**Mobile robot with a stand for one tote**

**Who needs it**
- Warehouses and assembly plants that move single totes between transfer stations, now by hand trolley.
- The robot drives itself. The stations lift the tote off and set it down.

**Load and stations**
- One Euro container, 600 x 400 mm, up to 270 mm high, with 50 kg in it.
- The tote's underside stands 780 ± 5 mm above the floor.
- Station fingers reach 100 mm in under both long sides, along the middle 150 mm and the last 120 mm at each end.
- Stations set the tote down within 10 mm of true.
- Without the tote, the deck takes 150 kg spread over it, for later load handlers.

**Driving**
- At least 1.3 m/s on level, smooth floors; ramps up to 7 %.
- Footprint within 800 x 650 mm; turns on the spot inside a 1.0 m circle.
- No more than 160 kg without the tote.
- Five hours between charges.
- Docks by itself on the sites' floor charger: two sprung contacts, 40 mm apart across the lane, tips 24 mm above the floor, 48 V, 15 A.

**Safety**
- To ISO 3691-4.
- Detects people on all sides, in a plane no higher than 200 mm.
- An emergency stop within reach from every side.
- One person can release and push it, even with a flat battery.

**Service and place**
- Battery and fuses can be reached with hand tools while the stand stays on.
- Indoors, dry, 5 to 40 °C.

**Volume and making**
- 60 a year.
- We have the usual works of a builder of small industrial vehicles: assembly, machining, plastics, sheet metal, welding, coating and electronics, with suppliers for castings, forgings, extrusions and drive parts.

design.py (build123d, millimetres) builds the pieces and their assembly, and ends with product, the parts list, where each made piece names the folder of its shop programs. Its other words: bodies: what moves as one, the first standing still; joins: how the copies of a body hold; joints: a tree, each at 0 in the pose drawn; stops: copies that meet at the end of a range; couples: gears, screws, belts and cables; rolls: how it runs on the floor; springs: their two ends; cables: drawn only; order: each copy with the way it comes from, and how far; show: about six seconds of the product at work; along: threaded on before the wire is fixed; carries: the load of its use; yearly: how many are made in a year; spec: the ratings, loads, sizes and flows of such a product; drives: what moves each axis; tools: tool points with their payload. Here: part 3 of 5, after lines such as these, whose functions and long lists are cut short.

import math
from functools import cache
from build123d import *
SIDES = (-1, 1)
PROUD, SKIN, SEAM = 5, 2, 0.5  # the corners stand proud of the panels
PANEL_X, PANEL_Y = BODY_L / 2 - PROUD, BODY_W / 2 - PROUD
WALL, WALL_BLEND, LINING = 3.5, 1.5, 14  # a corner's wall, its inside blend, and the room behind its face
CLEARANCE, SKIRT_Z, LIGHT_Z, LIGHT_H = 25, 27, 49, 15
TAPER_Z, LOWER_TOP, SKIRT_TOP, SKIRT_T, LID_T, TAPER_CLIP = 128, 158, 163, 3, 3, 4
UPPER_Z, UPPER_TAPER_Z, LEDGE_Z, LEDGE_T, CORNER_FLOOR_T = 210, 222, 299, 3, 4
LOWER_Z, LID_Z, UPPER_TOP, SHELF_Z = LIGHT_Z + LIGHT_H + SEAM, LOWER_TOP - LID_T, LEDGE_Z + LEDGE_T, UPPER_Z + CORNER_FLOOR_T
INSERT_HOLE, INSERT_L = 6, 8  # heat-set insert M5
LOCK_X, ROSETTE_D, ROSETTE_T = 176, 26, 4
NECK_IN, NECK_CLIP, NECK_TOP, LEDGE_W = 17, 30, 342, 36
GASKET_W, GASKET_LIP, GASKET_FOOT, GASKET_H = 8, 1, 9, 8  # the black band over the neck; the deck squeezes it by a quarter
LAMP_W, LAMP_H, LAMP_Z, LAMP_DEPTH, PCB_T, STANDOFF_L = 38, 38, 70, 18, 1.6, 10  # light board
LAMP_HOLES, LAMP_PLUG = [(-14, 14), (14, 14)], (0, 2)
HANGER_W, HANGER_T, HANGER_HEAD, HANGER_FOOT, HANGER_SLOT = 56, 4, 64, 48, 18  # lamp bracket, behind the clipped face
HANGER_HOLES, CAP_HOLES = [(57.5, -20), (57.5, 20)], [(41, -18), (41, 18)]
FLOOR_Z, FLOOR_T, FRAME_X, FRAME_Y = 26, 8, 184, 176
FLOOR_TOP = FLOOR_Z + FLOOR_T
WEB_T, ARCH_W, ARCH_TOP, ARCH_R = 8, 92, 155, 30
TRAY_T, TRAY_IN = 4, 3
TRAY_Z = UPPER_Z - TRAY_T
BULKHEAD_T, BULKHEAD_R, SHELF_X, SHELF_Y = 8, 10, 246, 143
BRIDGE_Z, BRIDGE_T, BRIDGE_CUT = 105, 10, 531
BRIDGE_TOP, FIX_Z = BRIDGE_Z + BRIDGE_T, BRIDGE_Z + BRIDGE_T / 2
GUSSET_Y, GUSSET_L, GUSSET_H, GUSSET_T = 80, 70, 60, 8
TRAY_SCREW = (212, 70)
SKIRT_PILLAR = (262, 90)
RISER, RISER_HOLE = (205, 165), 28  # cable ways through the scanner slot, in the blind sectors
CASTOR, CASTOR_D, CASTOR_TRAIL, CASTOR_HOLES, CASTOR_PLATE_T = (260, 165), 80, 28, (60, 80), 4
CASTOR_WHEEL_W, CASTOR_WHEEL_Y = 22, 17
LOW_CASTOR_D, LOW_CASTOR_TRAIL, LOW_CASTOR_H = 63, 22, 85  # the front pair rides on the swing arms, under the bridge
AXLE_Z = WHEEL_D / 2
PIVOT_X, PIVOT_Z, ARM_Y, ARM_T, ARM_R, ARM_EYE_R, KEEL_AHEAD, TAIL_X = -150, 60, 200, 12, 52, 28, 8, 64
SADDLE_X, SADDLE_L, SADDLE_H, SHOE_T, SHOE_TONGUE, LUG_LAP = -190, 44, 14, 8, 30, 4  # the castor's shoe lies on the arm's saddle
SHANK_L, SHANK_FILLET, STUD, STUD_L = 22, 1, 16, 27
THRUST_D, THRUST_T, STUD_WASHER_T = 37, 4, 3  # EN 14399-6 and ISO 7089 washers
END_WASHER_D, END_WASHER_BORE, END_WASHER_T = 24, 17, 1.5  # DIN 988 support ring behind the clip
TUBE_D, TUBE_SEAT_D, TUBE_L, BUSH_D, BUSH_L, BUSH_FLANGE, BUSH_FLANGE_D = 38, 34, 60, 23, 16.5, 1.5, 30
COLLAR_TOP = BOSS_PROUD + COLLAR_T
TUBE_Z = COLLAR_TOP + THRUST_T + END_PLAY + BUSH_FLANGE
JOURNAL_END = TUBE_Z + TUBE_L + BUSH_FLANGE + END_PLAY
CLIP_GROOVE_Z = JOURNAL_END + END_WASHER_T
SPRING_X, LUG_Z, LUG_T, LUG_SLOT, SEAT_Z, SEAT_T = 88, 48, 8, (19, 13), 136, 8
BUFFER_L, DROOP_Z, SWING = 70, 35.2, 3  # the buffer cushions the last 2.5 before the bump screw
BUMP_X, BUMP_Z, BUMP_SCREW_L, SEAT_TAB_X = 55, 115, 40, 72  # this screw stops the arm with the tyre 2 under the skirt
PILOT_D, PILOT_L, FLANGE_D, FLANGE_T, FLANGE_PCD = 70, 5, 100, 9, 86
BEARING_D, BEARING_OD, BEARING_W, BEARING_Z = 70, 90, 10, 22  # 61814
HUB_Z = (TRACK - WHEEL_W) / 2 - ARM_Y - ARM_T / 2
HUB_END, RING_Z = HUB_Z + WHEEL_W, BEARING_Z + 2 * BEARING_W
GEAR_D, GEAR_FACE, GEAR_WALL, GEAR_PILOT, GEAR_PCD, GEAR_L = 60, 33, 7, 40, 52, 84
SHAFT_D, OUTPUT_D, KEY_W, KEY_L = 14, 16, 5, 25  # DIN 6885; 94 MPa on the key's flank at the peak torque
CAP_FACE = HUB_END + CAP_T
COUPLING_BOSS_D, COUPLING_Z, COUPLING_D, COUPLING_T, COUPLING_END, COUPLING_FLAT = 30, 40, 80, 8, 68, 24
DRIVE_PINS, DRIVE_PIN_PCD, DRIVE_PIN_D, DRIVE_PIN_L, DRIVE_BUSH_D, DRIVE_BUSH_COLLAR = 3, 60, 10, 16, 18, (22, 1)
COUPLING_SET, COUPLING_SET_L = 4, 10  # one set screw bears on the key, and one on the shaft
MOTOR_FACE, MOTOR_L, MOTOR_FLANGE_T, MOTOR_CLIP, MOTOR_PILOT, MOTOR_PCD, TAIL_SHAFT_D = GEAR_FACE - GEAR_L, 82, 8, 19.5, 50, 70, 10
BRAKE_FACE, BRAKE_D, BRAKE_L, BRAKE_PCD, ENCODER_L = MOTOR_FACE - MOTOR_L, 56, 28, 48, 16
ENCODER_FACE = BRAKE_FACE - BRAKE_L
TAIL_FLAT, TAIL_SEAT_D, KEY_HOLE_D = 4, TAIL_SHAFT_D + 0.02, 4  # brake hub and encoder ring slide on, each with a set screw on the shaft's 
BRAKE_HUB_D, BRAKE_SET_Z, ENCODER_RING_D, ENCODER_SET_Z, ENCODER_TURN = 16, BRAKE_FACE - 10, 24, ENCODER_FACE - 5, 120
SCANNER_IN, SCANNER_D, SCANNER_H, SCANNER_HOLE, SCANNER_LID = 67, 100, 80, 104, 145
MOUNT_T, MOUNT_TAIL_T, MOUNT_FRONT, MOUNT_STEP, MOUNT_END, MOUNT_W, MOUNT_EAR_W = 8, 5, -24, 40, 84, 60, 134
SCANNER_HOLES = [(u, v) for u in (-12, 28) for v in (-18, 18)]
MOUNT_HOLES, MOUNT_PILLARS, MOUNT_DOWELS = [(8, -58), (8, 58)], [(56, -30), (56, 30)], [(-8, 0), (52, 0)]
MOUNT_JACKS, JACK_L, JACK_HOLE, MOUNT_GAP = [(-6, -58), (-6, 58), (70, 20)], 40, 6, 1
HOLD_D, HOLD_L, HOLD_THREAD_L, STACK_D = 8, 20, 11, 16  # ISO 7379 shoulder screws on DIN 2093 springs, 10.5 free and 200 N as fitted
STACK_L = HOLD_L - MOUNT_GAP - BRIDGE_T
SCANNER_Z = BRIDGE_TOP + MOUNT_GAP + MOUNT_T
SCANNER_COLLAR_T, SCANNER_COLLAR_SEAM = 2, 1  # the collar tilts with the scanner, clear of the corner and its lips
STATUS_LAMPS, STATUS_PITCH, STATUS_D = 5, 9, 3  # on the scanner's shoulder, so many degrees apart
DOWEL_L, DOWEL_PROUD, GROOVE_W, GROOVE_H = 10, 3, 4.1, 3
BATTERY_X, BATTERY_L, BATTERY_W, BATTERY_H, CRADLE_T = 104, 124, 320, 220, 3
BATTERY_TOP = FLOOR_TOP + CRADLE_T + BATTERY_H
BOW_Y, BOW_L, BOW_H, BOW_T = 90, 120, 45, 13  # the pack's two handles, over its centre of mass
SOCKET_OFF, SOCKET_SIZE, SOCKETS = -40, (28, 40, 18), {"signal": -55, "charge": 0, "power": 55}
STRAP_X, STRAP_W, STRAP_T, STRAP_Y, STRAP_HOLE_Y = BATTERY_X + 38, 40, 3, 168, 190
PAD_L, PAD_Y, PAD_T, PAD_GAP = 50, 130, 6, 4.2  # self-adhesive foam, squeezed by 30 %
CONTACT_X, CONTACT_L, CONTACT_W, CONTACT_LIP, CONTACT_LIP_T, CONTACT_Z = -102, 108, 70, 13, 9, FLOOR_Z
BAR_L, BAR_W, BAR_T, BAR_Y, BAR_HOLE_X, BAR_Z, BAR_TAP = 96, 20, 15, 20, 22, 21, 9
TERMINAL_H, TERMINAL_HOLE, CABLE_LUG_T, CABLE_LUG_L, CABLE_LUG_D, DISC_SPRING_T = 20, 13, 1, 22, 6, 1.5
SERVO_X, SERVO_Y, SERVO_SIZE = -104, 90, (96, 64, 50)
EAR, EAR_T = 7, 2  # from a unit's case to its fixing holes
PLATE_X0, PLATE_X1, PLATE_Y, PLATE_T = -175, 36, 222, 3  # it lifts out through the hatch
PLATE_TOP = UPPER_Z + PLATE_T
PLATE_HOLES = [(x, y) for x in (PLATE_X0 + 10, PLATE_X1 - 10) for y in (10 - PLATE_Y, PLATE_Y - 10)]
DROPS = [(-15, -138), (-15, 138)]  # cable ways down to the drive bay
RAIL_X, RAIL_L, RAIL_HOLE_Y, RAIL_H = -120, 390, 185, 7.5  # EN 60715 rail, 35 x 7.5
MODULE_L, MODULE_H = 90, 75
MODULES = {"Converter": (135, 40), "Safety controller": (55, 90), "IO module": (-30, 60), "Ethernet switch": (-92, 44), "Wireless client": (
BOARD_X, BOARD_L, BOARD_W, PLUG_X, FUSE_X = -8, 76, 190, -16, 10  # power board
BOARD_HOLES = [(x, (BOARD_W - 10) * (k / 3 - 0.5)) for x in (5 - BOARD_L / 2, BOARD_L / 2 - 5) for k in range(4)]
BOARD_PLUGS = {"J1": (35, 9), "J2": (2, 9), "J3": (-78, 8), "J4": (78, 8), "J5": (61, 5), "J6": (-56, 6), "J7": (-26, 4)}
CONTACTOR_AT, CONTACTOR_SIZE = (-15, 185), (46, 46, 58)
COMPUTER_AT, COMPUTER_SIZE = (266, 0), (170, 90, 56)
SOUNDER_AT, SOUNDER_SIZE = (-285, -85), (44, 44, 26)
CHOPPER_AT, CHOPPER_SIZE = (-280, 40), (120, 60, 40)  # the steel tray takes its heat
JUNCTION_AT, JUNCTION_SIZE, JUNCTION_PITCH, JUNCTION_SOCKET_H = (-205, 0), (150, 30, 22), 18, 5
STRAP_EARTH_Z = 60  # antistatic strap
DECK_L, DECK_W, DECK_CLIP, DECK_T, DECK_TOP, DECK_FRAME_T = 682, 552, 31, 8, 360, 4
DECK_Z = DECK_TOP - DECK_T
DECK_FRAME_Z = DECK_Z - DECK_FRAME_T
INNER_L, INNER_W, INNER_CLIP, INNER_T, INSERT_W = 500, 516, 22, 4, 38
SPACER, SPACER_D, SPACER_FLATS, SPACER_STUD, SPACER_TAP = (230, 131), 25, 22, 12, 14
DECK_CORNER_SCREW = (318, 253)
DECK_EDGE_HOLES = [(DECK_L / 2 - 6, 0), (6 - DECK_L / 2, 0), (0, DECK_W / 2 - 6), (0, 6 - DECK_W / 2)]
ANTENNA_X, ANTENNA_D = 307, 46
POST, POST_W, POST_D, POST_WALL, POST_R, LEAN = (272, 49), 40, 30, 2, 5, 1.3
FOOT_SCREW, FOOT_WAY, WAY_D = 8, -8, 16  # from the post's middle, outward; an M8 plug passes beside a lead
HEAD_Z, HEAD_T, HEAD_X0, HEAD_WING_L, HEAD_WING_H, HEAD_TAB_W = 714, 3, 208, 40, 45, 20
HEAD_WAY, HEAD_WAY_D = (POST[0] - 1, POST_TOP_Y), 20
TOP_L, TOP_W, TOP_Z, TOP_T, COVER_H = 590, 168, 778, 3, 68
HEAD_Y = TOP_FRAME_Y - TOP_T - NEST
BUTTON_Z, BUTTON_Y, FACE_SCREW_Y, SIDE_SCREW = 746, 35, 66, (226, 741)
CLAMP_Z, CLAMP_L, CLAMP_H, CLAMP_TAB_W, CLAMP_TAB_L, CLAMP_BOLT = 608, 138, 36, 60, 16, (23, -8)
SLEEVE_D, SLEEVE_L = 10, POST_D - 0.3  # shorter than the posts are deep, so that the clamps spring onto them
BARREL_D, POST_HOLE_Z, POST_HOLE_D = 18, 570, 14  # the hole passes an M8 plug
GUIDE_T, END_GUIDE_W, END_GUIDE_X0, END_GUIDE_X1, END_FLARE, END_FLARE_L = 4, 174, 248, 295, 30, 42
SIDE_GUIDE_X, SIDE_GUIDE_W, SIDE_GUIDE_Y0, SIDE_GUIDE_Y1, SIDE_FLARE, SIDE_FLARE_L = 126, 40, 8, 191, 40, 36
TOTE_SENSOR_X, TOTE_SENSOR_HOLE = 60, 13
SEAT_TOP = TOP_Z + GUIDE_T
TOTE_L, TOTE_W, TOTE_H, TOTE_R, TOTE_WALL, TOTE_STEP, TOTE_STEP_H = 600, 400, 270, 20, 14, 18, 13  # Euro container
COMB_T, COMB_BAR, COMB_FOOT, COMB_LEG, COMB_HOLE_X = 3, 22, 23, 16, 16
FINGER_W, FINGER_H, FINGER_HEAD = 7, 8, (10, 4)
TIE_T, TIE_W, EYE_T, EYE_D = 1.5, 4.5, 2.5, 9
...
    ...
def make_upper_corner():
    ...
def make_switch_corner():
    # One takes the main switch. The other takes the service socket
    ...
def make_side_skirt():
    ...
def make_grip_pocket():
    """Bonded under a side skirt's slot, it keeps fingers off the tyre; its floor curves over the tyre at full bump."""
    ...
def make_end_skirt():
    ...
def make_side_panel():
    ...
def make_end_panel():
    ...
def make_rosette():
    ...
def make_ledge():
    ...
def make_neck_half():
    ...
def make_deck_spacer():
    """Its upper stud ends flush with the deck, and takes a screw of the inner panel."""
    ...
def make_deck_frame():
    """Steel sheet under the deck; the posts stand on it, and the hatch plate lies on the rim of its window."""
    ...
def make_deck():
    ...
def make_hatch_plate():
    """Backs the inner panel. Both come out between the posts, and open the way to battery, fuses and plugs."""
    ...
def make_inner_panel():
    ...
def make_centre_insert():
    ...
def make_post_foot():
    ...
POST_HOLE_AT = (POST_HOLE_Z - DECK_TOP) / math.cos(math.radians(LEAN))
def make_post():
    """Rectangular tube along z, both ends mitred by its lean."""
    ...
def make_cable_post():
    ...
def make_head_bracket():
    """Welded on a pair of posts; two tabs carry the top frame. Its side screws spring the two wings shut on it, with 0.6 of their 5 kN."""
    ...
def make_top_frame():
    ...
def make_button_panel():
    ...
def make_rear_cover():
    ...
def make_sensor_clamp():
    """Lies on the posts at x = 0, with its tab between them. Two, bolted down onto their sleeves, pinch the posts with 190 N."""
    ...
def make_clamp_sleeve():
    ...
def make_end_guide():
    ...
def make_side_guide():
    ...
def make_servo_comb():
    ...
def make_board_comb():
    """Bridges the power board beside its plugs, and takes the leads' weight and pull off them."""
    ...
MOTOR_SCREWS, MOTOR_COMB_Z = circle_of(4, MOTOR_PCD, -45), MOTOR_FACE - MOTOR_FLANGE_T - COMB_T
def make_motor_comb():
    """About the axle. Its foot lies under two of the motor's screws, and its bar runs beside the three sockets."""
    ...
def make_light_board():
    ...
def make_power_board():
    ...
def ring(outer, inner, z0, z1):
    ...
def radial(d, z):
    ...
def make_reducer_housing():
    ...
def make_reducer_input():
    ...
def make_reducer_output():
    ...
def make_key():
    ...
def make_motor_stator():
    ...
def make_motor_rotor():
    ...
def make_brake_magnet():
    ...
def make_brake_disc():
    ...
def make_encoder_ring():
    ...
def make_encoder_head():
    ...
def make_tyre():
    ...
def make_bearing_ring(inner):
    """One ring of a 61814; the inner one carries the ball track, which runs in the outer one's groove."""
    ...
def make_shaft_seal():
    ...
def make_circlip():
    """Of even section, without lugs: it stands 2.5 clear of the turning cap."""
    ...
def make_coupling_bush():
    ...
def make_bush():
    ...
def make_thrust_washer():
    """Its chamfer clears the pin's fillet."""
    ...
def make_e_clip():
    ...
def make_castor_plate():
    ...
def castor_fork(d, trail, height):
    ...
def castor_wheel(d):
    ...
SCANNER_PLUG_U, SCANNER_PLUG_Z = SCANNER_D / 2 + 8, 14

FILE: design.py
def make_scanner():
    body = LOWER_TOP - SCANNER_Z
    with BuildPart() as part:
        turned([(0, 0), (SCANNER_D, 0), (SCANNER_D, body + 3, 1), (86, body + 3), (86, body + 7), (88, body + 8), (94, SCANNER_H - 7), (96, SCANNER_H - 7), (96, SCANNER_H, 2), (0, SCANNER_H)])
        block(SCANNER_D / 2 - 8, SCANNER_PLUG_U, -16, 16, 4, 24)  # two M12 sockets
        with Locations((0, 0, body + 3)):
            with PolarLocations(SCANNER_D / 2 - STATUS_D, STATUS_LAMPS, 180 - STATUS_PITCH * (STATUS_LAMPS - 1) / 2, STATUS_PITCH * STATUS_LAMPS):
                Cylinder(STATUS_D / 2, 1, align=ON)
        bore(5, 9, at_height(SCANNER_HOLES, 0, -1))
    return part.part


def make_battery():
    with BuildPart() as part:
        Box(BATTERY_L, BATTERY_W, BATTERY_H, align=ON)
        chamfer(part.edges(), 4)
        with Locations(*[(SOCKET_OFF, y, BATTERY_H) for y in SOCKETS.values()]):
            Box(*SOCKET_SIZE, align=ON)
        with BuildSketch(Plane.YZ):
            with Locations((-BOW_Y, BATTERY_H), (BOW_Y, BATTERY_H)):
                RectangleRounded(BOW_L, 2 * BOW_H, BOW_T + 6)
                RectangleRounded(BOW_L - 2 * BOW_T, 2 * (BOW_H - BOW_T), 6, mode=Mode.SUBTRACT)
        extrude(amount=BOW_T / 2, both=True)
    return part.part


def make_cable_lug():
    with BuildPart() as part:
        boss(12, CABLE_LUG_T, [Pos()])
        block(0, CABLE_LUG_L - 8, -CABLE_LUG_D / 2 + 0.5, CABLE_LUG_D / 2 - 0.5, 0, CABLE_LUG_T)
        boss(CABLE_LUG_D, 10, [facing((CABLE_LUG_L, 0, CABLE_LUG_D / 2 + 0.2), (-1, 0, 0))])
        bore(6.4, CABLE_LUG_T, [Pos(0, 0, CABLE_LUG_T)])
    return part.part


def eared_unit(size, fins=0):
    """A case on a base plate with two M4 fixing holes."""
    length, width, height = size
    with BuildPart() as part:
        extrude(window(-length / 2 - 2 * EAR, length / 2 + 2 * EAR, -min(width / 2, 20), min(width / 2, 20), 4), EAR_T)
        extrude(window(-length / 2, length / 2, -width / 2, width / 2, 3), height)
        if fins:
            with Locations((0, 0, height)):
                with GridLocations(length / (fins + 1), 0, fins, 1):
                    Box(length / (fins + 1) / 2, width, 8, align=UNDER, mode=Mode.SUBTRACT)
        bore(FREE[4], EAR_T, at_height(ears(size), EAR_T))
    return part.part


def make_junction_box():
    with BuildPart() as part:
        add(eared_unit(JUNCTION_SIZE))
        with Locations((0, 0, JUNCTION_SIZE[2])):
            with GridLocations(JUNCTION_PITCH, 0, 8, 1):
                Cylinder(4.5, JUNCTION_SOCKET_H, align=ON)
    return part.part


def make_rail():
    with BuildPart() as part:
        half = [(13.5, 0), (13.5, RAIL_H - 1), (17.5, RAIL_H - 1), (17.5, RAIL_H), (12.5, RAIL_H), (12.5, 1)]
        extrude(outline(half + [(-x, z) for x, z in half[::-1]], Plane.XZ), RAIL_L / 2, both=True)
        bore(FREE[4], 1, at_height([(0, side * RAIL_HOLE_Y) for side in SIDES], 1))
    return part.part


def rail_module(width):
    """A unit that clips on the rail, with a row of plug-in terminals on each shoulder."""
    top, end = RAIL_H + MODULE_H, MODULE_L / 2
    half = [(17.55, RAIL_H), (17.55, RAIL_H - 1.05), (16.9, RAIL_H - 1.05), (18.5, 3), (end, 3), (end, top - 22), (end - 16, top - 22), (end - 16, top)]
    with BuildPart() as part:
        extrude(outline(half + [(-x, z) for x, z in half[::-1]], Plane.XZ), width / 2, both=True)
    return part.part


BUTTON_L = 26


def button_body(collar_d, collar_h, bore_d=0):
    """A short one-piece unit: the bezel on the panel, and the M22 x 1.5 barrel, which holds the contacts and ends in their socket."""
    with BuildPart() as part:
        turned([(0, -BUTTON_L), (20, -BUTTON_L), (20, -16), (22, -15), (22, 0), (collar_d, 0), (collar_d, collar_h - 1), (collar_d - 2, collar_h), (0, collar_h)])
        if bore_d:
            bore(bore_d, collar_h, [Pos(0, 0, collar_h)])
    return part.part


def make_stop_head():
    with BuildPart() as part:
        turned([(0, 0), (16, 0), (16, 15), (31, 17), (31, 26, 4), (0, 27)])
    return part.part


def selector(height):
    with BuildPart() as part:
        add(button_body(27, 4))
        boss(20, height - 8, [Pos(0, 0, 4)])
        extrude(window(-3.5, 3.5, -8.5, 8.5, 2, level(height - 4)), 4)
        bore(3, 0.5, [Pos(0, 5, height)])  # pointer
    return part.part


def make_key_switch():
    with BuildPart() as part:
        add(button_body(27, 4))
        boss(20, 4, [Pos(0, 0, 4)])
        boss(12, 2, [Pos(0, 0, 8)])
        block(-1, 1, -4, 4, 0, 10, Mode.SUBTRACT)
    return part.part


BARREL_L = POST_D + 2 * SKIN + 8


def make_barrel_sensor():
    with BuildPart() as part:
        turned([(0, 3), (22, 3), (24, 2), (24, 0), (BARREL_D, 0), (BARREL_D, -BARREL_L), (12, -BARREL_L), (12, -BARREL_L - 7), (0, -BARREL_L - 7)])
    return part.part


PLUG_AXIS, PLUG_REACH = 12, 36


def make_angled_plug():
    with BuildPart() as part:
        turned([(0, -PLUG_AXIS - 6), (13, -PLUG_AXIS - 6), (15, -8), (15, 0), (0, 0)])
        boss(11, PLUG_REACH - 10, [facing((0, 0, -PLUG_AXIS), (1, 0, 0))])
        boss(8, PLUG_REACH, [facing((0, 0, -PLUG_AXIS), (1, 0, 0))])
        bore(12, 7, [Pos()])
    return part.part


def make_tote_sensor():
    with BuildPart() as part:
        extrude(window(-10, 10, -18, 18, 2), -20)
        boss(10, 2, [Pos()])
        bore(3, 8, at_height([(0, side * TOTE_SENSOR_HOLE) for side in SIDES], 0))
    return part.part


ANTENNA_STUD = 22

def make_antenna():
    with BuildPart() as part:
        turned([(0, -ANTENNA_STUD), (12, -ANTENNA_STUD), (12, 0), (ANTENNA_D, 0), (ANTENNA_D, 1.5), (ANTENNA_D - 4, 3), (0, 3)])
    return part.part


def make_earth_strap():
    with BuildPart() as part:
        extrude(window(-10, 10, -STRAP_EARTH_Z, 10, 3), 3)
        bore(FREE[5], 3, [Pos(0, 0, 3)])
    return part.part


def grommet(hole, wall, leads):
    """Slit to each of its holes, so that it opens round leads with their plugs on; the wall squeezes it shut on them."""
    with BuildPart() as part:
        turned([(0, 1.5), (hole + 2, 1.5), (hole + 2, 0), (hole, 0), (hole, -wall), (hole + 2, -wall), (hole + 2, -wall - 1), (hole - 1, -wall - 2.5), (0, -wall - 2.5)])
        for d, x, y in leads:
            bore(d, wall + 4, [Pos(x, y, 1.5)])
    return part.part


def tie_outline(leads, grow, plane, finger=False):
    """What a tie goes round, grown by so much."""
    with BuildSketch(plane) as sketch:
        for d, x, y in leads:
            with Locations((x, y)):
                Circle(d / 2 + grow)
        if finger:
            with Locations((COMB_T / 2, 0)):
                Rectangle(COMB_T + 2 * grow, FINGER_W + 2 * grow)
        if finger or len(leads) > 1:
            make_hull()
    return sketch.sketch


def comb_tie(*sizes):
    """Drawn tight round a comb's finger and the leads on its face."""
    leads = [(d, -(k + 0.5) * d, 0) for k, d in enumerate(sizes)]
    with BuildPart() as part:
        extrude(tie_outline(leads, TIE_T, Plane.XY, True), TIE_W / 2, both=True)
        block(COMB_T, COMB_T + 5, -3, 3, -3, 3)  # its lock
        extrude(tie_outline(leads, 0, Plane.XY, True), TIE_W, both=True, mode=Mode.SUBTRACT)
    return part.part


def eye_tie(*leads):
    """Drawn tight round its leads, beside the screw."""
    with BuildPart() as part:
        extrude(tie_outline(leads, TIE_T, Plane.XZ), TIE_W / 2, both=True)
        extrude(window(-EYE_D / 2, leads[0][1], -EYE_D / 2, EYE_D / 2, 2), EYE_T)
        extrude(tie_outline(leads, 0, Plane.XZ), EYE_D, both=True, mode=Mode.SUBTRACT)
        bore(FREE[4], EYE_T, [Pos(0, 0, EYE_T)])
    return part.part


def neck_outline(inset, z):
    """The neck's plan, that far inside its outer face."""
    return octagon(2 * (PANEL_X - NECK_IN - inset), 2 * (PANEL_Y - NECK_IN - inset), NECK_CLIP - inset * (2 - math.sqrt(2)), z, max(2 * SKIN - inset, 1))


def make_neck_seal():
    with BuildPart() as foot:
        extrude(neck_outline(0, 0), -GASKET_FOOT)
        extrude(neck_outline(SKIN, 0), -GASKET_FOOT, mode=Mode.SUBTRACT)
    with BuildPart() as part:
        extrude(neck_outline(-GASKET_LIP, -GASKET_FOOT), GASKET_FOOT + GASKET_H)
        extrude(neck_outline(GASKET_W - GASKET_LIP, -GASKET_FOOT), GASKET_FOOT + GASKET_H, mode=Mode.SUBTRACT)
        add(foot.part, mode=Mode.SUBTRACT)
    return part.part


def make_tote():
    with BuildPart() as part:
        extrude(window(TOTE_STEP - TOTE_L / 2, TOTE_L / 2 - TOTE_STEP, TOTE_STEP - TOTE_W / 2, TOTE_W / 2 - TOTE_STEP, TOTE_R), TOTE_STEP_H)
        extrude(window(-TOTE_L / 2, TOTE_L / 2, -TOTE_W / 2, TOTE_W / 2, TOTE_R, level(TOTE_STEP_H)), TOTE_H - TOTE_STEP_H)
        extrude(window(TOTE_WALL - TOTE_L / 2, TOTE_L / 2 - TOTE_WALL, TOTE_WALL - TOTE_W / 2, TOTE_W / 2 - TOTE_WALL, 8, level(TOTE_STEP_H + 4)), TOTE_H, mode=Mode.SUBTRACT)
    return part.part


# ---------------------------------------------------------------- bought: fasteners
def shank(size, length):
    tip = min(0.12 * size, 0.6)
    return [(0, -length), (size - 2 * tip, -length), (size, tip - length)]


@cache
def cap_screw(size, length):
    head, key = CAP_HEAD[size]
    with BuildPart() as part:
        turned([*shank(size, length), (size, 0), (head, 0), (head, 0.9 * size), (head - 0.2 * size, size), (0, size)])
        extrude(hexagon(key, size), -0.55 * size, mode=Mode.SUBTRACT)
    return part.part


@cache
def button_screw(size, length):
    (head, key), height = BUTTON_HEAD[size], 0.55 * size
    with BuildPart() as part:
        turned([*shank(size, length), (size, 0), (head, 0), (head, 0.15 * height), (0.9 * head, 0.4 * height), (0.45 * head, height), (0, height)])
        extrude(hexagon(key, height), -0.6 * height, mode=Mode.SUBTRACT)
    return part.part


@cache
def sunk_screw(size, length):
    with BuildPart() as part:
        turned([*shank(size, length), (size, (1 - SUNK_HEAD) * size / 2), (SUNK_HEAD * size, 0), (0, 0)])
        extrude(hexagon(BUTTON_HEAD[size][1], 0), -0.44 * size, mode=Mode.SUBTRACT)
    return part.part


def set_screw(size, length):
    with BuildPart() as part:
        turned([*shank(size, length), (size, 0), (0, 0)])
        extrude(hexagon(size / 2, 0), -0.6 * size, mode=Mode.SUBTRACT)
    return part.part


def make_shoulder_screw():
    with BuildPart() as part:
        turned([*shank(6, HOLD_L + HOLD_THREAD_L), (6, -HOLD_L), (HOLD_D, -HOLD_L), (HOLD_D, 0), (13, 0), (13, 5), (12, 5.5), (0, 5.5)])
        extrude(hexagon(4, 5.5), -3.3, mode=Mode.SUBTRACT)
    return part.part


def dowel(d, length):
    end = d / 10
    with BuildPart() as part:
        turned([(0, 0), (d - 2 * end, 0), (d, end), (d, length - end), (d - 2 * end, length), (0, length)])
    return part.part


def nut(size, flats, height):
    with BuildPart() as part:
        extrude(hexagon(flats, 0), height)
        bore(size, height, [Pos(0, 0, height)])
    return part.part


def lock_nut(size, flats, height, overall):
    with BuildPart() as part:
        add(nut(size, flats, height))
        turned([(size, height), (0.94 * flats, height), (0.8 * flats, overall), (size, overall)])
    return part.part


def clinch_nut(size):
    shank_d, body_d = CLINCH[size]
    with BuildPart() as part:
        turned([(size, -0.9), (shank_d, -0.9), (shank_d, 0), (body_d, 0), (body_d, 2), (size, 2)])
    return part.part


def pillar(size, flats, height, stud):
    with BuildPart() as part:
        extrude(hexagon(flats, 0), height)
        boss(size, stud, [Pos(0, 0, -stud)])
        bore(size, 10, [Pos(0, 0, height)])
    return part.part


# ---------------------------------------------------------------- places
UP, DOWN = (0, 0, 1), (0, 0, -1)
AXLES = [Location(Plane(origin=(0, side * (ARM_Y + ARM_T / 2), AXLE_Z), x_dir=(-side, 0, 0), z_dir=(0, side, 0))) for side in SIDES]
PIVOTS = [Location(Plane(origin=(PIVOT_X, side * FRAME_Y, PIVOT_Z), x_dir=(0, 0, -1), z_dir=(0, side, 0))) for side in SIDES]
SPRINGS = [Pos(SPRING_X, side * ARM_Y) for side in SIDES]
CASTORS = [Pos(CASTOR[0], side * CASTOR[1], BRIDGE_Z) for side in SIDES]
LOW_CASTORS = [Pos(-CASTOR[0], side * CASTOR[1], LOW_CASTOR_H) for side in SIDES]
MOUNTS = [corner * SCANNER_FRAME * Pos(0, 0, BRIDGE_TOP + MOUNT_GAP) for corner in SCANNER_CORNERS]
SIDE_FACES = [flank * Pos(0, -PANEL_Y) for flank in FLANKS]
END_FACES = [end * Pos(PANEL_X, 0) * Rot(0, 0, 90) for end in ENDS]
LOCKS = [face * facing((side * LOCK_X, 0, FIX_Z), (0, -1, 0)) for face in SIDE_FACES for side in SIDES]
FEET = [Pos(x, y, DECK_Z) * Rot(0, 0, 0 if y > 0 else 180) for x, y in four(*POST)]
POSTS = [foot * Pos(0, 0, DECK_T) * Rot(-LEAN, 0, 0) for foot in FEET]
BARRELS = [end * Location(Plane(origin=(POST[0] + POST_D / 2 + SKIN, 0, CLAMP_Z), x_dir=(0, 1, 0), z_dir=(1, 0, 0))) for end in ENDS]
CLAMP_BOLTS = [barrel * Pos(side * CLAMP_BOLT[0], CLAMP_BOLT[1]) for barrel in BARRELS for side in SIDES]
PANEL_FACE = Location(Plane(origin=(-TOP_L / 2, 0, BUTTON_Z), x_dir=(0, -1, 0), z_dir=(-1, 0, 0)))
STOPS = [corner * STOP_FACE for corner in SCANNER_CORNERS] + [PANEL_FACE, Rot(0, 0, 180) * PANEL_FACE]
RESET, MODE_SWITCH, MAIN_SWITCH = PANEL_FACE * Pos(-BUTTON_Y, 0), PANEL_FACE * Pos(BUTTON_Y, 0), CORNERS[1] * SWITCH_FACE
SERVICE_SOCKET = CORNERS[2] * SWITCH_FACE
BUTTON_WALLS = [*zip(STOPS, (WALL, WALL, SKIN, SKIN)), (RESET, SKIN), (MODE_SWITCH, SKIN), (MAIN_SWITCH, WALL), (SERVICE_SOCKET, WALL)]
BOARD_Z = UPPER_Z + STANDOFF_L
FLIP = Rot(180, 0, 0)
EARTH_STRAP = Location(Plane(origin=(FRAME_X, 0, STRAP_EARTH_Z), x_dir=(0, 1, 0), z_dir=(1, 0, 0)))
SCANNER_COLLAR_Z = LOWER_TOP - SCANNER_COLLAR_T
COLLAR_PILLAR_H, SKIRT_PILLAR_H, LEDGE_PILLAR_H = SCANNER_COLLAR_Z - BRIDGE_TOP - MOUNT_GAP - MOUNT_TAIL_T, SKIRT_TOP - SKIRT_T - BRIDGE_TOP, LEDGE_Z - SHELF_Z
FACE_SCREWS = [end * facing((TOP_L / 2, side * FACE_SCREW_Y, BUTTON_Z), (1, 0, 0)) for end in ENDS for side in SIDES]
SIDE_SCREWS = [facing((x, y, SIDE_SCREW[1]), (0, y, 0)) for x, y in four(SIDE_SCREW[0], TOP_W / 2)]
CONTACT_TOP = FLOOR_TOP + CONTACT_LIP_T
BAR_SCREWS, BLOCK_SCREWS = (spots(Pos(CONTACT_X, 0), holes) for holes in (BAR_HOLES, CONTACT_HOLES))
TERMINALS = [Pos(CONTACT_X + x, y, BAR_Z + BAR_T + TERMINAL_H) for x, y in TERMINAL_HOLES]


# Each tie on a comb: the comb, the tie's place, and the leads in it. Both channels of an encoder share a finger on the arm.
COMB_TIES = [
    *[(f"Motor comb-{k + 1}", axle * Pos(MOTOR_COMB_X, MOTOR_COMB_TOP + FINGER_H / 2, z) * Rot(-90, 0, 0), (d, d) if name == "encoder" else (d,)) for k, axle in enumerate(AXLES) for name, (d, z, _) in DRIVE_LEADS.items()],
    *[(f"Servo comb-{k + 1}", place * Pos(0, side * finger, SERVO_COMB_TOP + FINGER_H / 2), (d,)) for k, (side, place) in enumerate(zip(SIDES, SERVO_COMBS)) for d, _, finger in DRIVE_LEADS.values()],
    *[("Board comb-1", BOARD_COMB * Pos(0, -y, BOARD_COMB_TOP + FINGER_H / 2), (d,)) for y, d in BOARD_PLUGS.values()],
]
RISERS = [Pos(x, y, UPPER_Z) * Rot(0, 0, 180 * (x < 0)) for x, y in four(*RISER)]
EYE_TIES = [*PILLAR_TIES, *DECK_TIES, *BRIDGE_TIES]


def tied(*sizes):
    return [place for _, place, gripped in COMB_TIES if gripped == sizes]


def copies(piece, places):
    return [place * piece for place in places]


def on_each(frames, places):
    return [frame * place for frame in frames for place in places]


def twin_wheels(d, trail, height):
    return [facing((trail, side * CASTOR_WHEEL_Y, d / 2 - height), (0, side, 0)) for side in SIDES]


def on_ears(place, size):
    return on_each([place], at_height(ears(size), EAR_T))


if __name__ == "__main__":
    assembly = Compound(children=[
        Pos(0, 0, FLOOR_Z) * make_floor_plate(),  # Floor plate-1
        *copies(make_side_web(), [Pos(0, side * (FRAME_Y - WEB_T / 2), FLOOR_TOP) * Rot(90, 0, 0) for side in SIDES]),  # Side web
        *copies(make_pivot_boss(), PIVOTS),  # Pivot boss
        *copies(make_bulkhead(), on_each(ENDS, [Pos(FRAME_X - BULKHEAD_T, 0, FLOOR_TOP)])),  # Bulkhead
        *copies(make_castor_bridge(), on_each(ENDS, [Pos(0, 0, BRIDGE_Z)])),  # Castor bridge
        *copies(make_gusset(), on_each(ENDS, [Pos(FRAME_X, side * GUSSET_Y, BRIDGE_Z) * Rot(90, 0, 0) for side in SIDES])),  # Gusset
        *copies(make_spring_seat(), [place * Pos(0, 0, SEAT_Z + SEAT_T / 2) * turn for place, turn in zip(SPRINGS, (FLIP, Rot()))]),  # Spring seat
        Pos(BATTERY_X, 0, FLOOR_TOP) * make_battery_cradle(),  # Battery cradle-1
        *copies(make_castor_plate(), CASTORS),  # Castor plate
        *copies(castor_fork(CASTOR_D, CASTOR_TRAIL, BRIDGE_Z), CASTORS),  # Castor fork
        *copies(castor_wheel(CASTOR_D), on_each(CASTORS, twin_wheels(CASTOR_D, CASTOR_TRAIL, BRIDGE_Z))),  # Castor wheel
        *copies(cap_screw(8, 12), at_height(CASTOR_SCREWS, BRIDGE_Z - CASTOR_PLATE_T, -1)),  # Castor screw
        *copies(make_castor_plate(), LOW_CASTORS),  # Low castor plate
        *copies(castor_fork(LOW_CASTOR_D, LOW_CASTOR_TRAIL, LOW_CASTOR_H), LOW_CASTORS),  # Low castor fork
        *copies(castor_wheel(LOW_CASTOR_D), on_each(LOW_CASTORS, twin_wheels(LOW_CASTOR_D, LOW_CASTOR_TRAIL, LOW_CASTOR_H))),  # Low castor wheel
        *copies(cap_screw(8, 12), on_each(LOW_CASTORS, at_height(CASTOR_PATTERN, -CASTOR_PLATE_T, -1))),  # Low castor screw
        Pos(CONTACT_X, 0, CONTACT_Z) * make_contact_block(),  # Contact block-1
        *copies(make_contact_bar(), [Pos(CONTACT_X, side * BAR_Y, BAR_Z) * Rot(90, 0, 0) for side in SIDES]),  # Contact bar
        *copies(ring(18, 6.4, 0, 1.6), at_height(BAR_SCREWS, CONTACT_TOP)),  # Bar washer
        *copies(cap_screw(6, 16), at_height(BAR_SCREWS, CONTACT_TOP + 1.6)),  # Bar screw
        *copies(pillar(6, 10, TERMINAL_H, 7), on_each(TERMINALS, [Pos(0, 0, -TERMINAL_H)])),  # Terminal post
        *copies(make_cable_lug(), TERMINALS),  # Cable lug
        *copies(ring(14, 6.4, 0, DISC_SPRING_T), on_each(TERMINALS, [Pos(0, 0, CABLE_LUG_T)])),  # Terminal washer
        *copies(cap_screw(6, 10), on_each(TERMINALS, [Pos(0, 0, CABLE_LUG_T + DISC_SPRING_T)])),  # Terminal screw
        *copies(ring(10, 5.3, 0, 1), at_height(BLOCK_SCREWS, CONTACT_TOP)),  # Contact block washer
        *copies(cap_screw(5, 16), at_height(BLOCK_SCREWS, CONTACT_TOP + 1)),  # Contact block screw
        EARTH_STRAP * make_earth_strap(),  # Antistatic strap-1
        EARTH_STRAP * Pos(0, 0, 3) * button_screw(5, 8),  # Antistatic strap screw-1
        *copies(make_pivot_pin(), PIVOTS),  # Pivot pin
        *copies(ring(30, 17, 0, STUD_WASHER_T), on_each(PIVOTS, [Pos(0, 0, BOSS_END) * FLIP])),  # Pivot washer
        *copies(lock_nut(STUD, 24, 14.8, 19.6), on_each(PIVOTS, [Pos(0, 0, BOSS_END - STUD_WASHER_T) * FLIP])),  # Pivot nut
        *copies(make_thrust_washer(), on_each(PIVOTS, [Pos(0, 0, COLLAR_TOP)])),  # Thrust washer
        *copies(ring(END_WASHER_D, END_WASHER_BORE, 0, END_WASHER_T), on_each(PIVOTS, [Pos(0, 0, JOURNAL_END)])),  # End washer
        *copies(make_e_clip(), on_each(PIVOTS, [Pos(0, 0, CLIP_GROOVE_Z)])),  # Pivot clip
        *copies(make_swing_arm(), [Pos(0, side * ARM_Y, AXLE_Z) * Rot(90, 0, 0) for side in SIDES]),  # Swing arm
        *copies(make_pivot_tube(), on_each(PIVOTS, [Pos(0, 0, TUBE_Z)])),  # Pivot tube
        *copies(make_spring_lug(), on_each(SPRINGS, [Pos(0, 0, LUG_Z)])),  # Spring lug
        *copies(make_castor_shoe(), [place * Pos(0, 0, SHOE_T / 2) * turn for place, turn in zip(LOW_CASTORS, (FLIP, Rot()))]),  # Castor shoe
        *copies(make_bush(), on_each(PIVOTS, [Pos(0, 0, TUBE_Z), Pos(0, 0, TUBE_Z + TUBE_L) * FLIP])),  # Pivot bush
        *copies(make_spring(), on_each(SPRINGS, [Pos(0, 0, LUG_Z + LUG_T)])),  # Spring
        *copies(ring(22, 9.8, -BUFFER_L, 0), on_each(SPRINGS, [Pos(0, 0, SEAT_Z)])),  # Buffer
        *copies(cap_screw(10, 120), on_each(SPRINGS, [Pos(0, 0, DROOP_Z) * FLIP])),  # Droop screw
        *copies(nut(10, 16, 8.4), on_each(SPRINGS, [Pos(0, 0, SEAT_Z + SEAT_T)])),  # Droop lock nut
        *copies(set_screw(10, BUMP_SCREW_L), [Pos(BUMP_X, side * ARM_Y, BUMP_Z + BUMP_SCREW_L) for side in SIDES]),  # Bump screw
        *copies(nut(10, 16, 8.4), [Pos(BUMP_X, side * ARM_Y, SEAT_Z + SEAT_T) for side in SIDES]),  # Bump lock nut
        *copies(make_spindle(), AXLES),  # Spindle
        *copies(cap_screw(6, 20), on_each(AXLES, at_height(circle_of(6, FLANGE_PCD), -ARM_T, -1))),  # Spindle screw
        *copies(make_reducer_housing(), AXLES),  # Reducer housing
        *copies(make_reducer_input(), AXLES),  # Reducer input
        *copies(make_reducer_output(), AXLES),  # Reducer output
        *copies(cap_screw(5, 16), on_each(AXLES, at_height(circle_of(4, GEAR_PCD, 45), GEAR_FACE + GEAR_WALL))),  # Reducer screw
        *copies(make_motor_stator(), AXLES),  # Motor stator
        *copies(make_motor_rotor(), AXLES),  # Motor rotor
        *copies(cap_screw(5, 16), on_each(AXLES, at_height(MOTOR_SCREWS[2:], MOTOR_FACE - MOTOR_FLANGE_T, -1))),  # Motor screw
        *copies(make_motor_comb(), AXLES),  # Motor comb
        *copies(cap_screw(5, 20), on_each(AXLES, at_height(MOTOR_SCREWS[:2], MOTOR_COMB_Z, -1))),  # Motor comb screw
        *copies(make_brake_magnet(), AXLES),  # Brake magnet
        *copies(make_brake_disc(), AXLES),  # Brake disc
        *copies(set_screw(3, 4), on_each(AXLES, [radial(2 * (TAIL_FLAT + 4), BRAKE_SET_Z)])),  # Brake set screw
        *copies(cap_screw(3, 30), on_each(AXLES, at_height(circle_of(3, BRAKE_PCD, 30), ENCODER_FACE + 4, -1))),  # Brake screw
        *copies(make_encoder_head(), AXLES),  # Encoder head
        *copies(make_encoder_ring(), AXLES),  # Encoder ring
        *copies(set_screw(3, 6), on_each(AXLES, [radial(2 * (TAIL_FLAT + 6), ENCODER_SET_Z)])),  # Encoder set screw
        *copies(cap_screw(3, 20), on_each(AXLES, at_height(circle_of(2, BRAKE_PCD, ENCODER_TURN), ENCODER_FACE - ENCODER_L, -1))),  # Encoder screw
        *copies(make_wheel_hub(), AXLES),  # Wheel hub
        *copies(make_tyre(), AXLES),  # Tyre
        *copies(make_shaft_seal(), on_each(AXLES, [Pos(0, 0, HUB_Z)])),  # Shaft seal
        *copies(make_bearing_ring(True), on_each(AXLES, [Pos(0, 0, BEARING_Z + k * BEARING_W) for k in range(2)])),  # Bearing inner ring
        *copies(make_bearing_ring(False), on_each(AXLES, [Pos(0, 0, BEARING_Z + k * BEARING_W) for k in range(2)])),  # Bearing outer ring
        *copies(make_circlip(), on_each(AXLES, [Pos(0, 0, RING_Z)])),  # Circlip
        *copies(make_key(), AXLES),  # Key
        *copies(make_drive_cap(), AXLES),  # Drive cap
        *copies(cap_screw(5, 16), on_each(AXLES, at_height(HUB_SCREWS, CAP_FACE))),  # Drive cap screw
        *copies(make_coupling_bush(), on_each(AXLES, at_height(DRIVE_PIN_SPOTS, CAP_FACE))),  # Coupling bush
        *copies(make_coupling_hub(), AXLES),  # Coupling hub
        *copies(dowel(DRIVE_PIN_D, DRIVE_PIN_L), on_each(AXLES, at_height(DRIVE_PIN_SPOTS, COUPLING_END - DRIVE_PIN_L))),  # Coupling pin
        *copies(set_screw(COUPLING_SET, COUPLING_SET_L), on_each(AXLES, [place * Pos(0, 0, tip + COUPLING_SET_L) for place, tip in zip(COUPLING_SETS, (KEYSEAT_R + KEY_W, OUTPUT_SEAT_D / 2))])),  # Coupling set screw
        *copies(eared_unit(SERVO_SIZE), SERVO_PLACES),  # Servo drive
        *copies(cap_screw(4, 8), [spot for place in SERVO_PLACES for spot in on_ears(place, SERVO_SIZE)]),  # Servo drive screw
        *copies(make_servo_comb(), SERVO_COMBS),  # Servo comb
        *copies(cap_screw(4, 10), at_height(SERVO_COMB_SCREWS, FLOOR_TOP + COMB_T)),  # Servo comb screw
        *copies(dowel(4, DOWEL_L), on_each(MOUNTS, at_height(MOUNT_DOWELS, DOWEL_PROUD - DOWEL_L - MOUNT_GAP))),  # Scanner dowel
        *copies(make_scanner_bracket(), MOUNTS),  # Scanner bracket
        *copies(make_scanner(), on_each(MOUNTS, [Pos(0, 0, MOUNT_T)])),  # Laser scanner
        *copies(sunk_screw(5, 16), on_each(MOUNTS, at_height(SCANNER_HOLES, 0, -1))),  # Scanner screw
        *copies(set_screw(5, JACK_L), on_each(MOUNTS, at_height(MOUNT_JACKS, JACK_L - MOUNT_GAP))),  # Levelling screw
        *copies(ring(STACK_D, HOLD_D + 0.2, 0, STACK_L), on_each(MOUNTS, at_height(MOUNT_HOLES, -HOLD_L))),  # Disc spring stack
        *copies(make_shoulder_screw(), on_each(MOUNTS, at_height(MOUNT_HOLES, -HOLD_L, -1))),  # Scanner bracket screw
        *copies(pillar(4, 7, COLLAR_PILLAR_H, 4.5), on_each(MOUNTS, at_height(MOUNT_PILLARS, MOUNT_TAIL_T))),  # Collar pillar
        *copies(make_scanner_collar(), on_each(SCANNER_CORNERS, [Pos(0, 0, SCANNER_COLLAR_Z)])),  # Scanner collar
        *copies(button_screw(4, 10), on_each(MOUNTS, at_height(MOUNT_PILLARS, LOWER_TOP - BRIDGE_TOP - MOUNT_GAP))),  # Collar screw
        *copies(make_scanner_corner(), SCANNER_CORNERS),  # Scanner corner
        *copies(make_lower_corner(), PLAIN_CORNERS),  # Lower corner
        *copies(make_corner_lid(), on_each(PLAIN_CORNERS, [Pos(0, 0, LID_Z)])),  # Corner lid
        *copies(ring(INSERT_HOLE, 5, -INSERT_L, 0), at_height(CUP_SCREWS, BRIDGE_TOP, -1)),  # Corner insert
        *copies(cap_screw(5, 16), at_height(CUP_SCREWS, BRIDGE_Z, -1)),  # Lower corner screw
        *copies(make_lamp_bracket(), on_each(CORNERS, [DIAGONAL])),  # Lamp bracket
        *copies(cap_screw(5, 12), at_height(HANGER_SCREWS, BRIDGE_Z - HANGER_T, -1)),  # Lamp bracket screw
        *copies(ring(4.2, 3, 0, STANDOFF_L), on_each(CORNERS, [LAMP_FRAME * Pos(*spot, -STANDOFF_L) for spot in LAMP_HOLES])),  # Lamp standoff
        *copies(make_light_board(), on_each(CORNERS, [LAMP_FRAME])),  # Light board
        *copies(button_screw(3, 6), on_each(CORNERS, [LAMP_FRAME * Pos(*spot, PCB_T) for spot in LAMP_HOLES])),  # Light board screw
        *copies(make_light_strip(), on_each(CORNERS, [Pos(0, 0, LIGHT_Z)])),  # Light strip
        *copies(make_corner_cap(), CORNERS),  # Corner cap
        *copies(button_screw(4, 8), on_each(CORNERS, at_height(spots(DIAGONAL, CAP_HOLES), LIGHT_Z - LID_T, -1))),  # Corner cap screw
        *copies(pillar(5, 8, SKIRT_PILLAR_H, 8), at_height(four(*SKIRT_PILLAR), BRIDGE_TOP)),  # Skirt pillar
        *copies(make_end_skirt(), END_FACES),  # End skirt
        *copies(button_screw(5, 10), at_height(four(*SKIRT_PILLAR), SKIRT_TOP)),  # End skirt screw
        *copies(make_side_skirt(), SIDE_FACES),  # Side skirt
        *copies(make_grip_pocket(), SIDE_FACES),  # Grip pocket
        *copies(make_rosette(), LOCKS),  # Rosette
        *copies(sunk_screw(6, 20), on_each(LOCKS, [Pos(0, 0, ROSETTE_T)])),  # Side skirt screw
        Pos(0, 0, TRAY_Z) * make_upper_tray(),  # Upper tray-1

        *copies(grommet(RISER_HOLE, TRAY_T, RISER_LEADS.values()), RISERS[0::2]),  # Tray grommet
        *copies(grommet(RISER_HOLE, TRAY_T, [(4, 0, 0)]), RISERS[1::2]),  # Light lead grommet
        *copies(pillar(4, 7, TRUNK_H, 6), at_height(TRUNK_PILLARS, UPPER_Z)),  # Trunk pillar
        *copies(cap_screw(8, 12), at_height(four(*TRAY_SCREW), UPPER_Z)),  # Tray screw
        *copies(make_deck_spacer(), at_height(four(*SPACER), UPPER_Z)),  # Deck spacer
        Pos(BATTERY_X, 0, FLOOR_TOP + CRADLE_T) * make_battery(),  # Battery-1
        *copies(make_battery_pad(), [Pos(STRAP_X, side * PAD_Y, BATTERY_TOP + PAD_GAP - PAD_T) for side in SIDES]),  # Battery pad
        Pos(STRAP_X, 0, UPPER_Z) * make_battery_strap(),  # Battery strap-1
        *copies(cap_screw(4, 8), at_height(STRAP_SCREWS, UPPER_Z + STRAP_T)),  # Battery strap screw
        Pos(0, 0, UPPER_Z) * make_electronics_plate(),  # Electronics plate-1
        *copies(grommet(RISER_HOLE, PLATE_T, DROP_LEADS.values()), [Pos(*DROPS[0], UPPER_Z) * FLIP, Pos(*DROPS[1], PLATE_TOP)]),  # Plate grommet
        *copies(clinch_nut(4), at_height(PLATE_NUTS, UPPER_Z, -1)),  # Plate nut
        *copies(ring(4.2, 3, 0, STANDOFF_L), at_height(spots(Pos(BOARD_X, 0), BOARD_HOLES), UPPER_Z)),  # Standoff
        Pos(BOARD_X, 0, BOARD_Z) * make_power_board(),  # Power board-1
        *copies(button_screw(3, 6), at_height(spots(Pos(BOARD_X, 0), BOARD_HOLES), BOARD_Z + PCB_T)),  # Power board screw
        BOARD_COMB * make_board_comb(),  # Board comb-1
        *copies(cap_screw(4, 10), at_height(BOARD_COMB_SCREWS, PLATE_TOP + COMB_T)),  # Board comb screw
        Pos(RAIL_X, 0, PLATE_TOP) * make_rail(),  # Rail-1
        *copies(button_screw(4, 8), at_height(PLATE_NUTS[:2], PLATE_TOP + 1)),  # Rail screw
        Pos(RAIL_X, MODULES["Converter"][0], PLATE_TOP) * rail_module(MODULES["Converter"][1]),  # Converter-1
        Pos(RAIL_X, MODULES["Safety controller"][0], PLATE_TOP) * rail_module(MODULES["Safety controller"][1]),  # Safety controller-1
        Pos(RAIL_X, MODULES["IO module"][0], PLATE_TOP) * rail_module(MODULES["IO module"][1]),  # IO module-1
        Pos(RAIL_X, MODULES["Ethernet switch"][0], PLATE_TOP) * rail_module(MODULES["Ethernet switch"][1]),  # Ethernet switch-1
        Pos(RAIL_X, MODULES["Wireless client"][0], PLATE_TOP) * rail_module(MODULES["Wireless client"][1]),  # Wireless client-1
        CONTACTOR_PLACE * eared_unit(CONTACTOR_SIZE),  # Contactor-1
        *copies(cap_screw(4, 8), on_ears(CONTACTOR_PLACE, CONTACTOR_SIZE)),  # Contactor screw
        *copies(cap_screw(4, 8), at_height(PLATE_HOLES, PLATE_TOP)),  # Electronics plate screw
        COMPUTER_PLACE * eared_unit(COMPUTER_SIZE, 15),  # Computer-1
        SOUNDER_PLACE * eared_unit(SOUNDER_SIZE),  # Sounder-1
        CHOPPER_PLACE * eared_unit(CHOPPER_SIZE, 11),  # Braking chopper-1
        *copies(cap_screw(4, 6), [spot for place, size in TRAY_UNITS for spot in on_ears(place, size)]),  # Unit screw
        *copies(make_upper_corner(), CORNERS[0::3]),  # Upper corner
        *copies(make_switch_corner(), CORNERS[1:3]),  # Switch corner
        *copies(pillar(4, 7, LEDGE_PILLAR_H, 8), at_height(CORNER_SCREWS, SHELF_Z)),  # Ledge pillar
        *copies(make_side_panel(), SIDE_FACES),  # Side panel
        *copies(make_end_panel(), END_FACES),  # End panel
        *copies(button_screw(4, 6), at_height(PANEL_SCREWS, UPPER_Z + SKIN)),  # Panel screw
        Pos(0, 0, LEDGE_Z) * make_ledge(),  # Ledge-1
        *copies(make_neck_half(), on_each(FLANKS, [Pos(0, 0, LEDGE_Z + LEDGE_T)])),  # Neck half
        *copies(button_screw(4, 10), at_height(CORNER_SCREWS, UPPER_TOP)),  # Ledge screw
        Pos(0, 0, NECK_TOP) * make_neck_seal(),  # Neck seal-1
        Pos(0, 0, DECK_FRAME_Z) * make_deck_frame(),  # Deck frame-1
        Pos(0, 0, DECK_Z) * make_deck(),  # Deck-1
        *copies(sunk_screw(4, 12), at_height(four(*DECK_CORNER_SCREW), DECK_TOP)),  # Deck corner screw
        *copies(sunk_screw(3, 12), at_height(DECK_EDGE_HOLES, DECK_TOP)),  # Deck edge screw
        *copies(nut(12, 18, 6), at_height(four(*SPACER), DECK_Z)),  # Deck nut
        Pos(0, 0, DECK_Z) * make_hatch_plate(),  # Hatch plate-1
        Pos(0, 0, DECK_TOP) * make_inner_panel(),  # Inner panel-1
        Pos(0, 0, DECK_TOP) * Rot(0, 0, 45) * make_centre_insert(),  # Centre insert-1
        *copies(sunk_screw(5, 16), at_height(four(*SPACER), DECK_TOP + INNER_T)),  # Deck screw
        *copies(make_antenna(), on_each(ENDS, [Pos(ANTENNA_X, 0, DECK_TOP)])),  # Antenna
        *copies(nut(12, 18, 6), on_each(ENDS, [Pos(ANTENNA_X, 0, DECK_FRAME_Z) * FLIP])),  # Antenna nut
        JUNCTION_PLACE * make_junction_box(),  # Junction box-1
        *copies(cap_screw(4, 6), on_ears(JUNCTION_PLACE, JUNCTION_SIZE)),  # Junction box screw
        *copies(make_post_foot(), FEET),  # Post foot
        *copies(make_cable_post(), POSTS[0::2]),  # Cable post
        *copies(make_post(), POSTS[1::2]),  # Post
        *copies(make_head_bracket(), on_each(ENDS, [Pos(0, 0, HEAD_Z)])),  # Head bracket
        *copies(clinch_nut(5), on_each(FACE_SCREWS, [Pos(0, 0, -SKIN - HEAD_T) * FLIP])),  # Tab nut
        *copies(clinch_nut(5), on_each(SIDE_SCREWS, [Pos(0, 0, HEAD_Y - HEAD_T - TOP_W / 2) * FLIP])),  # Side nut
        *copies(cap_screw(8, 12), at_height(four(POST[0], POST[1] + FOOT_SCREW), DECK_FRAME_Z, -1)),  # Foot screw
        *copies(grommet(POST_HOLE_D, POST_WALL, [(4, 0, 0)]), on_each(POSTS[0::2], [facing((-POST_D / 2, 0, POST_HOLE_AT), (-1, 0, 0))])),  # Post grommet
        *copies(grommet(WAY_D, DECK_FRAME_T + DECK_T, [(4, side * POST_LANE, 0) for side in SIDES]), [Pos(x, y, DECK_FRAME_Z) * FLIP for x, y in four(POST[0], POST[1] + FOOT_WAY)]),  # Foot grommet
        *copies(grommet(HEAD_WAY_D, HEAD_T, [(4, 0, side * HEAD_LANE) for side in SIDES]), [Pos(x, y, HEAD_Z + HEAD_T) for x, y in four(*HEAD_WAY)]),  # Head grommet
        *copies(make_clamp_sleeve(), on_each(CLAMP_BOLTS, [Pos(0, 0, -SKIN - SLEEVE_L)])),  # Clamp sleeve
        *copies(make_sensor_clamp(), on_each(ENDS, [Pos(POST[0], 0, CLAMP_Z) * flank * Pos(POST_D / 2, 0) for flank in FLANKS])),  # Sensor clamp
        *copies(button_screw(5, 40), CLAMP_BOLTS),  # Clamp bolt
        *copies(nut(5, 8, 4.7), on_each(CLAMP_BOLTS, [Pos(0, 0, -POST_D - 2 * SKIN) * FLIP])),  # Clamp nut
        *copies(make_barrel_sensor(), BARRELS),  # Barrel sensor
        *copies(nut(BARREL_D, 24, 4), on_each(BARRELS, [Pos(0, 0, -POST_D - 2 * SKIN) * FLIP])),  # Sensor nut
        *copies(make_angled_plug(), on_each(BARRELS, [Pos(0, 0, -BARREL_L)])),  # Sensor plug
        Pos(0, 0, TOP_Z) * make_top_frame(),  # Top frame-1
        *copies(clinch_nut(4), at_height(END_GUIDE_HOLES + SIDE_GUIDE_HOLES, TOP_Z - TOP_T, -1)),  # Guide nut
        Pos(TOTE_SENSOR_X, 0, TOP_Z - TOP_T) * make_tote_sensor(),  # Tote sensor-1
        *copies(button_screw(3, 8), at_height(TOTE_SENSOR_SCREWS, TOP_Z)),  # Tote sensor screw
        ENDS[0] * Pos(TOP_L / 2, 0, TOP_Z) * make_button_panel(),  # Button panel-1
        ENDS[1] * Pos(TOP_L / 2, 0, TOP_Z) * make_rear_cover(),  # Rear cover-1
        *copies(button_screw(5, 8), FACE_SCREWS),  # Cover face screw
        *copies(button_screw(5, 12), SIDE_SCREWS),  # Cover side screw
        *copies(button_body(30, 7, 16), STOPS),  # Stop button body
        *copies(make_stop_head(), STOPS),  # Stop button head
        RESET * button_body(26, 4),  # Reset button-1
        MODE_SWITCH * make_key_switch(),  # Mode selector-1
        MAIN_SWITCH * selector(16),  # Main switch-1
        SERVICE_SOCKET * button_body(27, 6, 18),  # Service socket-1
        *copies(ring(28, 22, 0, 6), [place * Pos(0, 0, -wall) * FLIP for place, wall in BUTTON_WALLS]),  # Button nut
        *copies(make_end_guide(), on_each(ENDS, [Pos(END_GUIDE_X1, 0, TOP_Z)])),  # End guide
        *copies(make_side_guide(), [Pos(x, y, TOP_Z) * Rot(0, 0, math.copysign(90, y)) for x, y in four(SIDE_GUIDE_X, SIDE_GUIDE_Y1)]),  # Side guide
        *copies(sunk_screw(4, 10), at_height(END_GUIDE_HOLES + SIDE_GUIDE_HOLES, SEAT_TOP)),  # Guide screw
        *copies(comb_tie(4), tied(4)),  # Cable tie 4
        *copies(comb_tie(5), tied(5)),  # Cable tie 5
        *copies(comb_tie(6), tied(6)),  # Cable tie 6
        *copies(comb_tie(7), tied(7)),  # Cable tie 7
        *copies(comb_tie(8), tied(8)),  # Cable tie 8
        *copies(comb_tie(9), tied(9)),  # Cable tie 9
        *copies(comb_tie(5, 5), tied(5, 5)),  # Encoder leads tie
        *copies(eye_tie(*RIGHT_TRUNK.values()), RIGHT_TIES[:2]),  # Right trunk tie
        RIGHT_TIES[2] * eye_tie(*[place for name, place in RIGHT_TRUNK.items() if name != "charge"]),  # Front trunk tie-1
        *copies(eye_tie(*LEFT_TRUNK.values()), LEFT_TIES),  # Left trunk tie
        PILLAR_TIES[-1] * eye_tie(CHOPPER_LEAD),  # Chopper lead tie-1
        *copies(eye_tie(ONE_LEAD, ANTENNA_LEAD), DECK_TIES[:2]),  # Antenna lead tie
        *copies(eye_tie(ONE_LEAD, SECOND_LEAD), BRIDGE_TIES[0::2] + DECK_TIES[3:]),  # Stop lead tie
        *copies(eye_tie(ONE_LEAD), BRIDGE_TIES[1::2] + DECK_TIES[2:3]),  # Single lead tie
        *copies(button_screw(4, 6), on_each(EYE_TIES, [Pos(0, 0, EYE_T)])),  # Tie screw
        Pos(0, 0, SEAT_TOP) * make_tote(),  # Tote-1
    ])


# ---------------------------------------------------------------- the product
def every(piece, count, unit=0):
    """The count copies of a piece that belong to that unit (a side, an end or a corner)."""
    return [f"{piece}-{unit * count + k + 1}" for k in range(count)]


def one(piece, unit=0):
    return f"{piece}-{unit + 1}"


def put(what, way, travel):
    return {"put": what if isinstance(what, list) else [what], "from": list(way), "travel": travel}


def built_aside(name, first, steps, way, travel):
    return [{"group": name, "steps": [{"put": first if isinstance(first, list) else [first]}, *steps]}, put("@" + name, way, travel)]


def back(way):
    return [-v for v in way]


def made(folder, material, finish):
    return {"folder": folder, "material": material, "finish": finish}


def bought(name, finish, grams, material="steel C45", threads=()):
    return {"bought": name, "finish": finish, "grams": grams, "material": material, **({"threads": list(threads)} if threads else {})}


def thread(size, spot, z0, z1, male=False, pitch=None):
    return {"male": male, "d": size, "pitch": pitch or PITCH[size], "from": [*spot, z0], "to": [*spot, z1]}


def set_screw_thread(d, z):
    return {"male": False, "d": 3, "pitch": PITCH[3], "from": [d / 2, 0, z], "to": [TAIL_FLAT, 0, z]}


def lead(d, finish, *corners, first=None, last=None, start="frame"):
    """A cable along straight runs, with a bend of three and a half diameters at each corner. At a comb, its first or last plug
    lies a little beside the run. From its first plug to past that comb's tie, it moves with the body start."""
    points = [Vector(corner) for corner in corners]
    ways = [(b - a).normalized() for a, b in zip(points, points[1:])]
    through = [(Vector(point), ways[0]) for point in (first, corners[0]) if point]
    for corner, before, after in zip(points[1:], ways, ways[1:]):
        reach = max(3.5 * d * math.tan(math.radians(before.get_angle(after) / 2)), 4)
        if (corner - before * reach - through[-1][0]).dot(before) > 3:
            through.append((corner - before * reach, before))
        through.append((corner + after * reach, after))
    if (points[-1] - through[-1][0]).dot(ways[-1]) < 3:
        through.pop()
    through += [(Vector(point), ways[-1]) for point in (corners[-1], last) if point]
    return {"d": d, "finish": finish, "through": [[start if k < 3 else "frame", [round(v, 1) for v in point], [round(v, 3) for v in way]] for k, (point, way) in enumerate(through)]}


STEEL, SHEET_ALU, PLATE_ALU = "mild steel S235", "aluminium 5052-H32", "aluminium 6061-T6"
BLACK, DARK, LIGHT, ZINC, CASE = "#33363a paint", "#444849 plastic", "#cfcfd8 paint", "zinc steel", "dark grey plastic"
CASTOR_UNIT = "twin-wheel swivel castor 80 mm, 150 kg, sealed races"
LOW_CASTOR_UNIT = "twin-wheel swivel castor 63 mm, 85 high, 150 kg, sealed races"
REDUCER = "planetary reducer size 60, two stages, 16:1, 30 Nm, with clamp hub and keyed 16 mm shaft"
MOTOR = "servo motor 60 mm frame, 48 V 400 W, 1.27 Nm, 3000 rpm, 12 A"
BRAKE = "spring-applied brake 24 V 10 W, 1 Nm"
ENCODER = "magnetic encoder 5 V, two independent channels with a socket each, 1024 pulses"
BEARING = "ball bearing 61814-2RS C3, 70 x 90 x 10"
STOP_BUTTON = "emergency stop button 22 mm, short one-piece body with plug-in lead, two NC contacts, 24 V 2 A"
M22 = thread(22, (0, 0), 0, -15, True, 1.5)
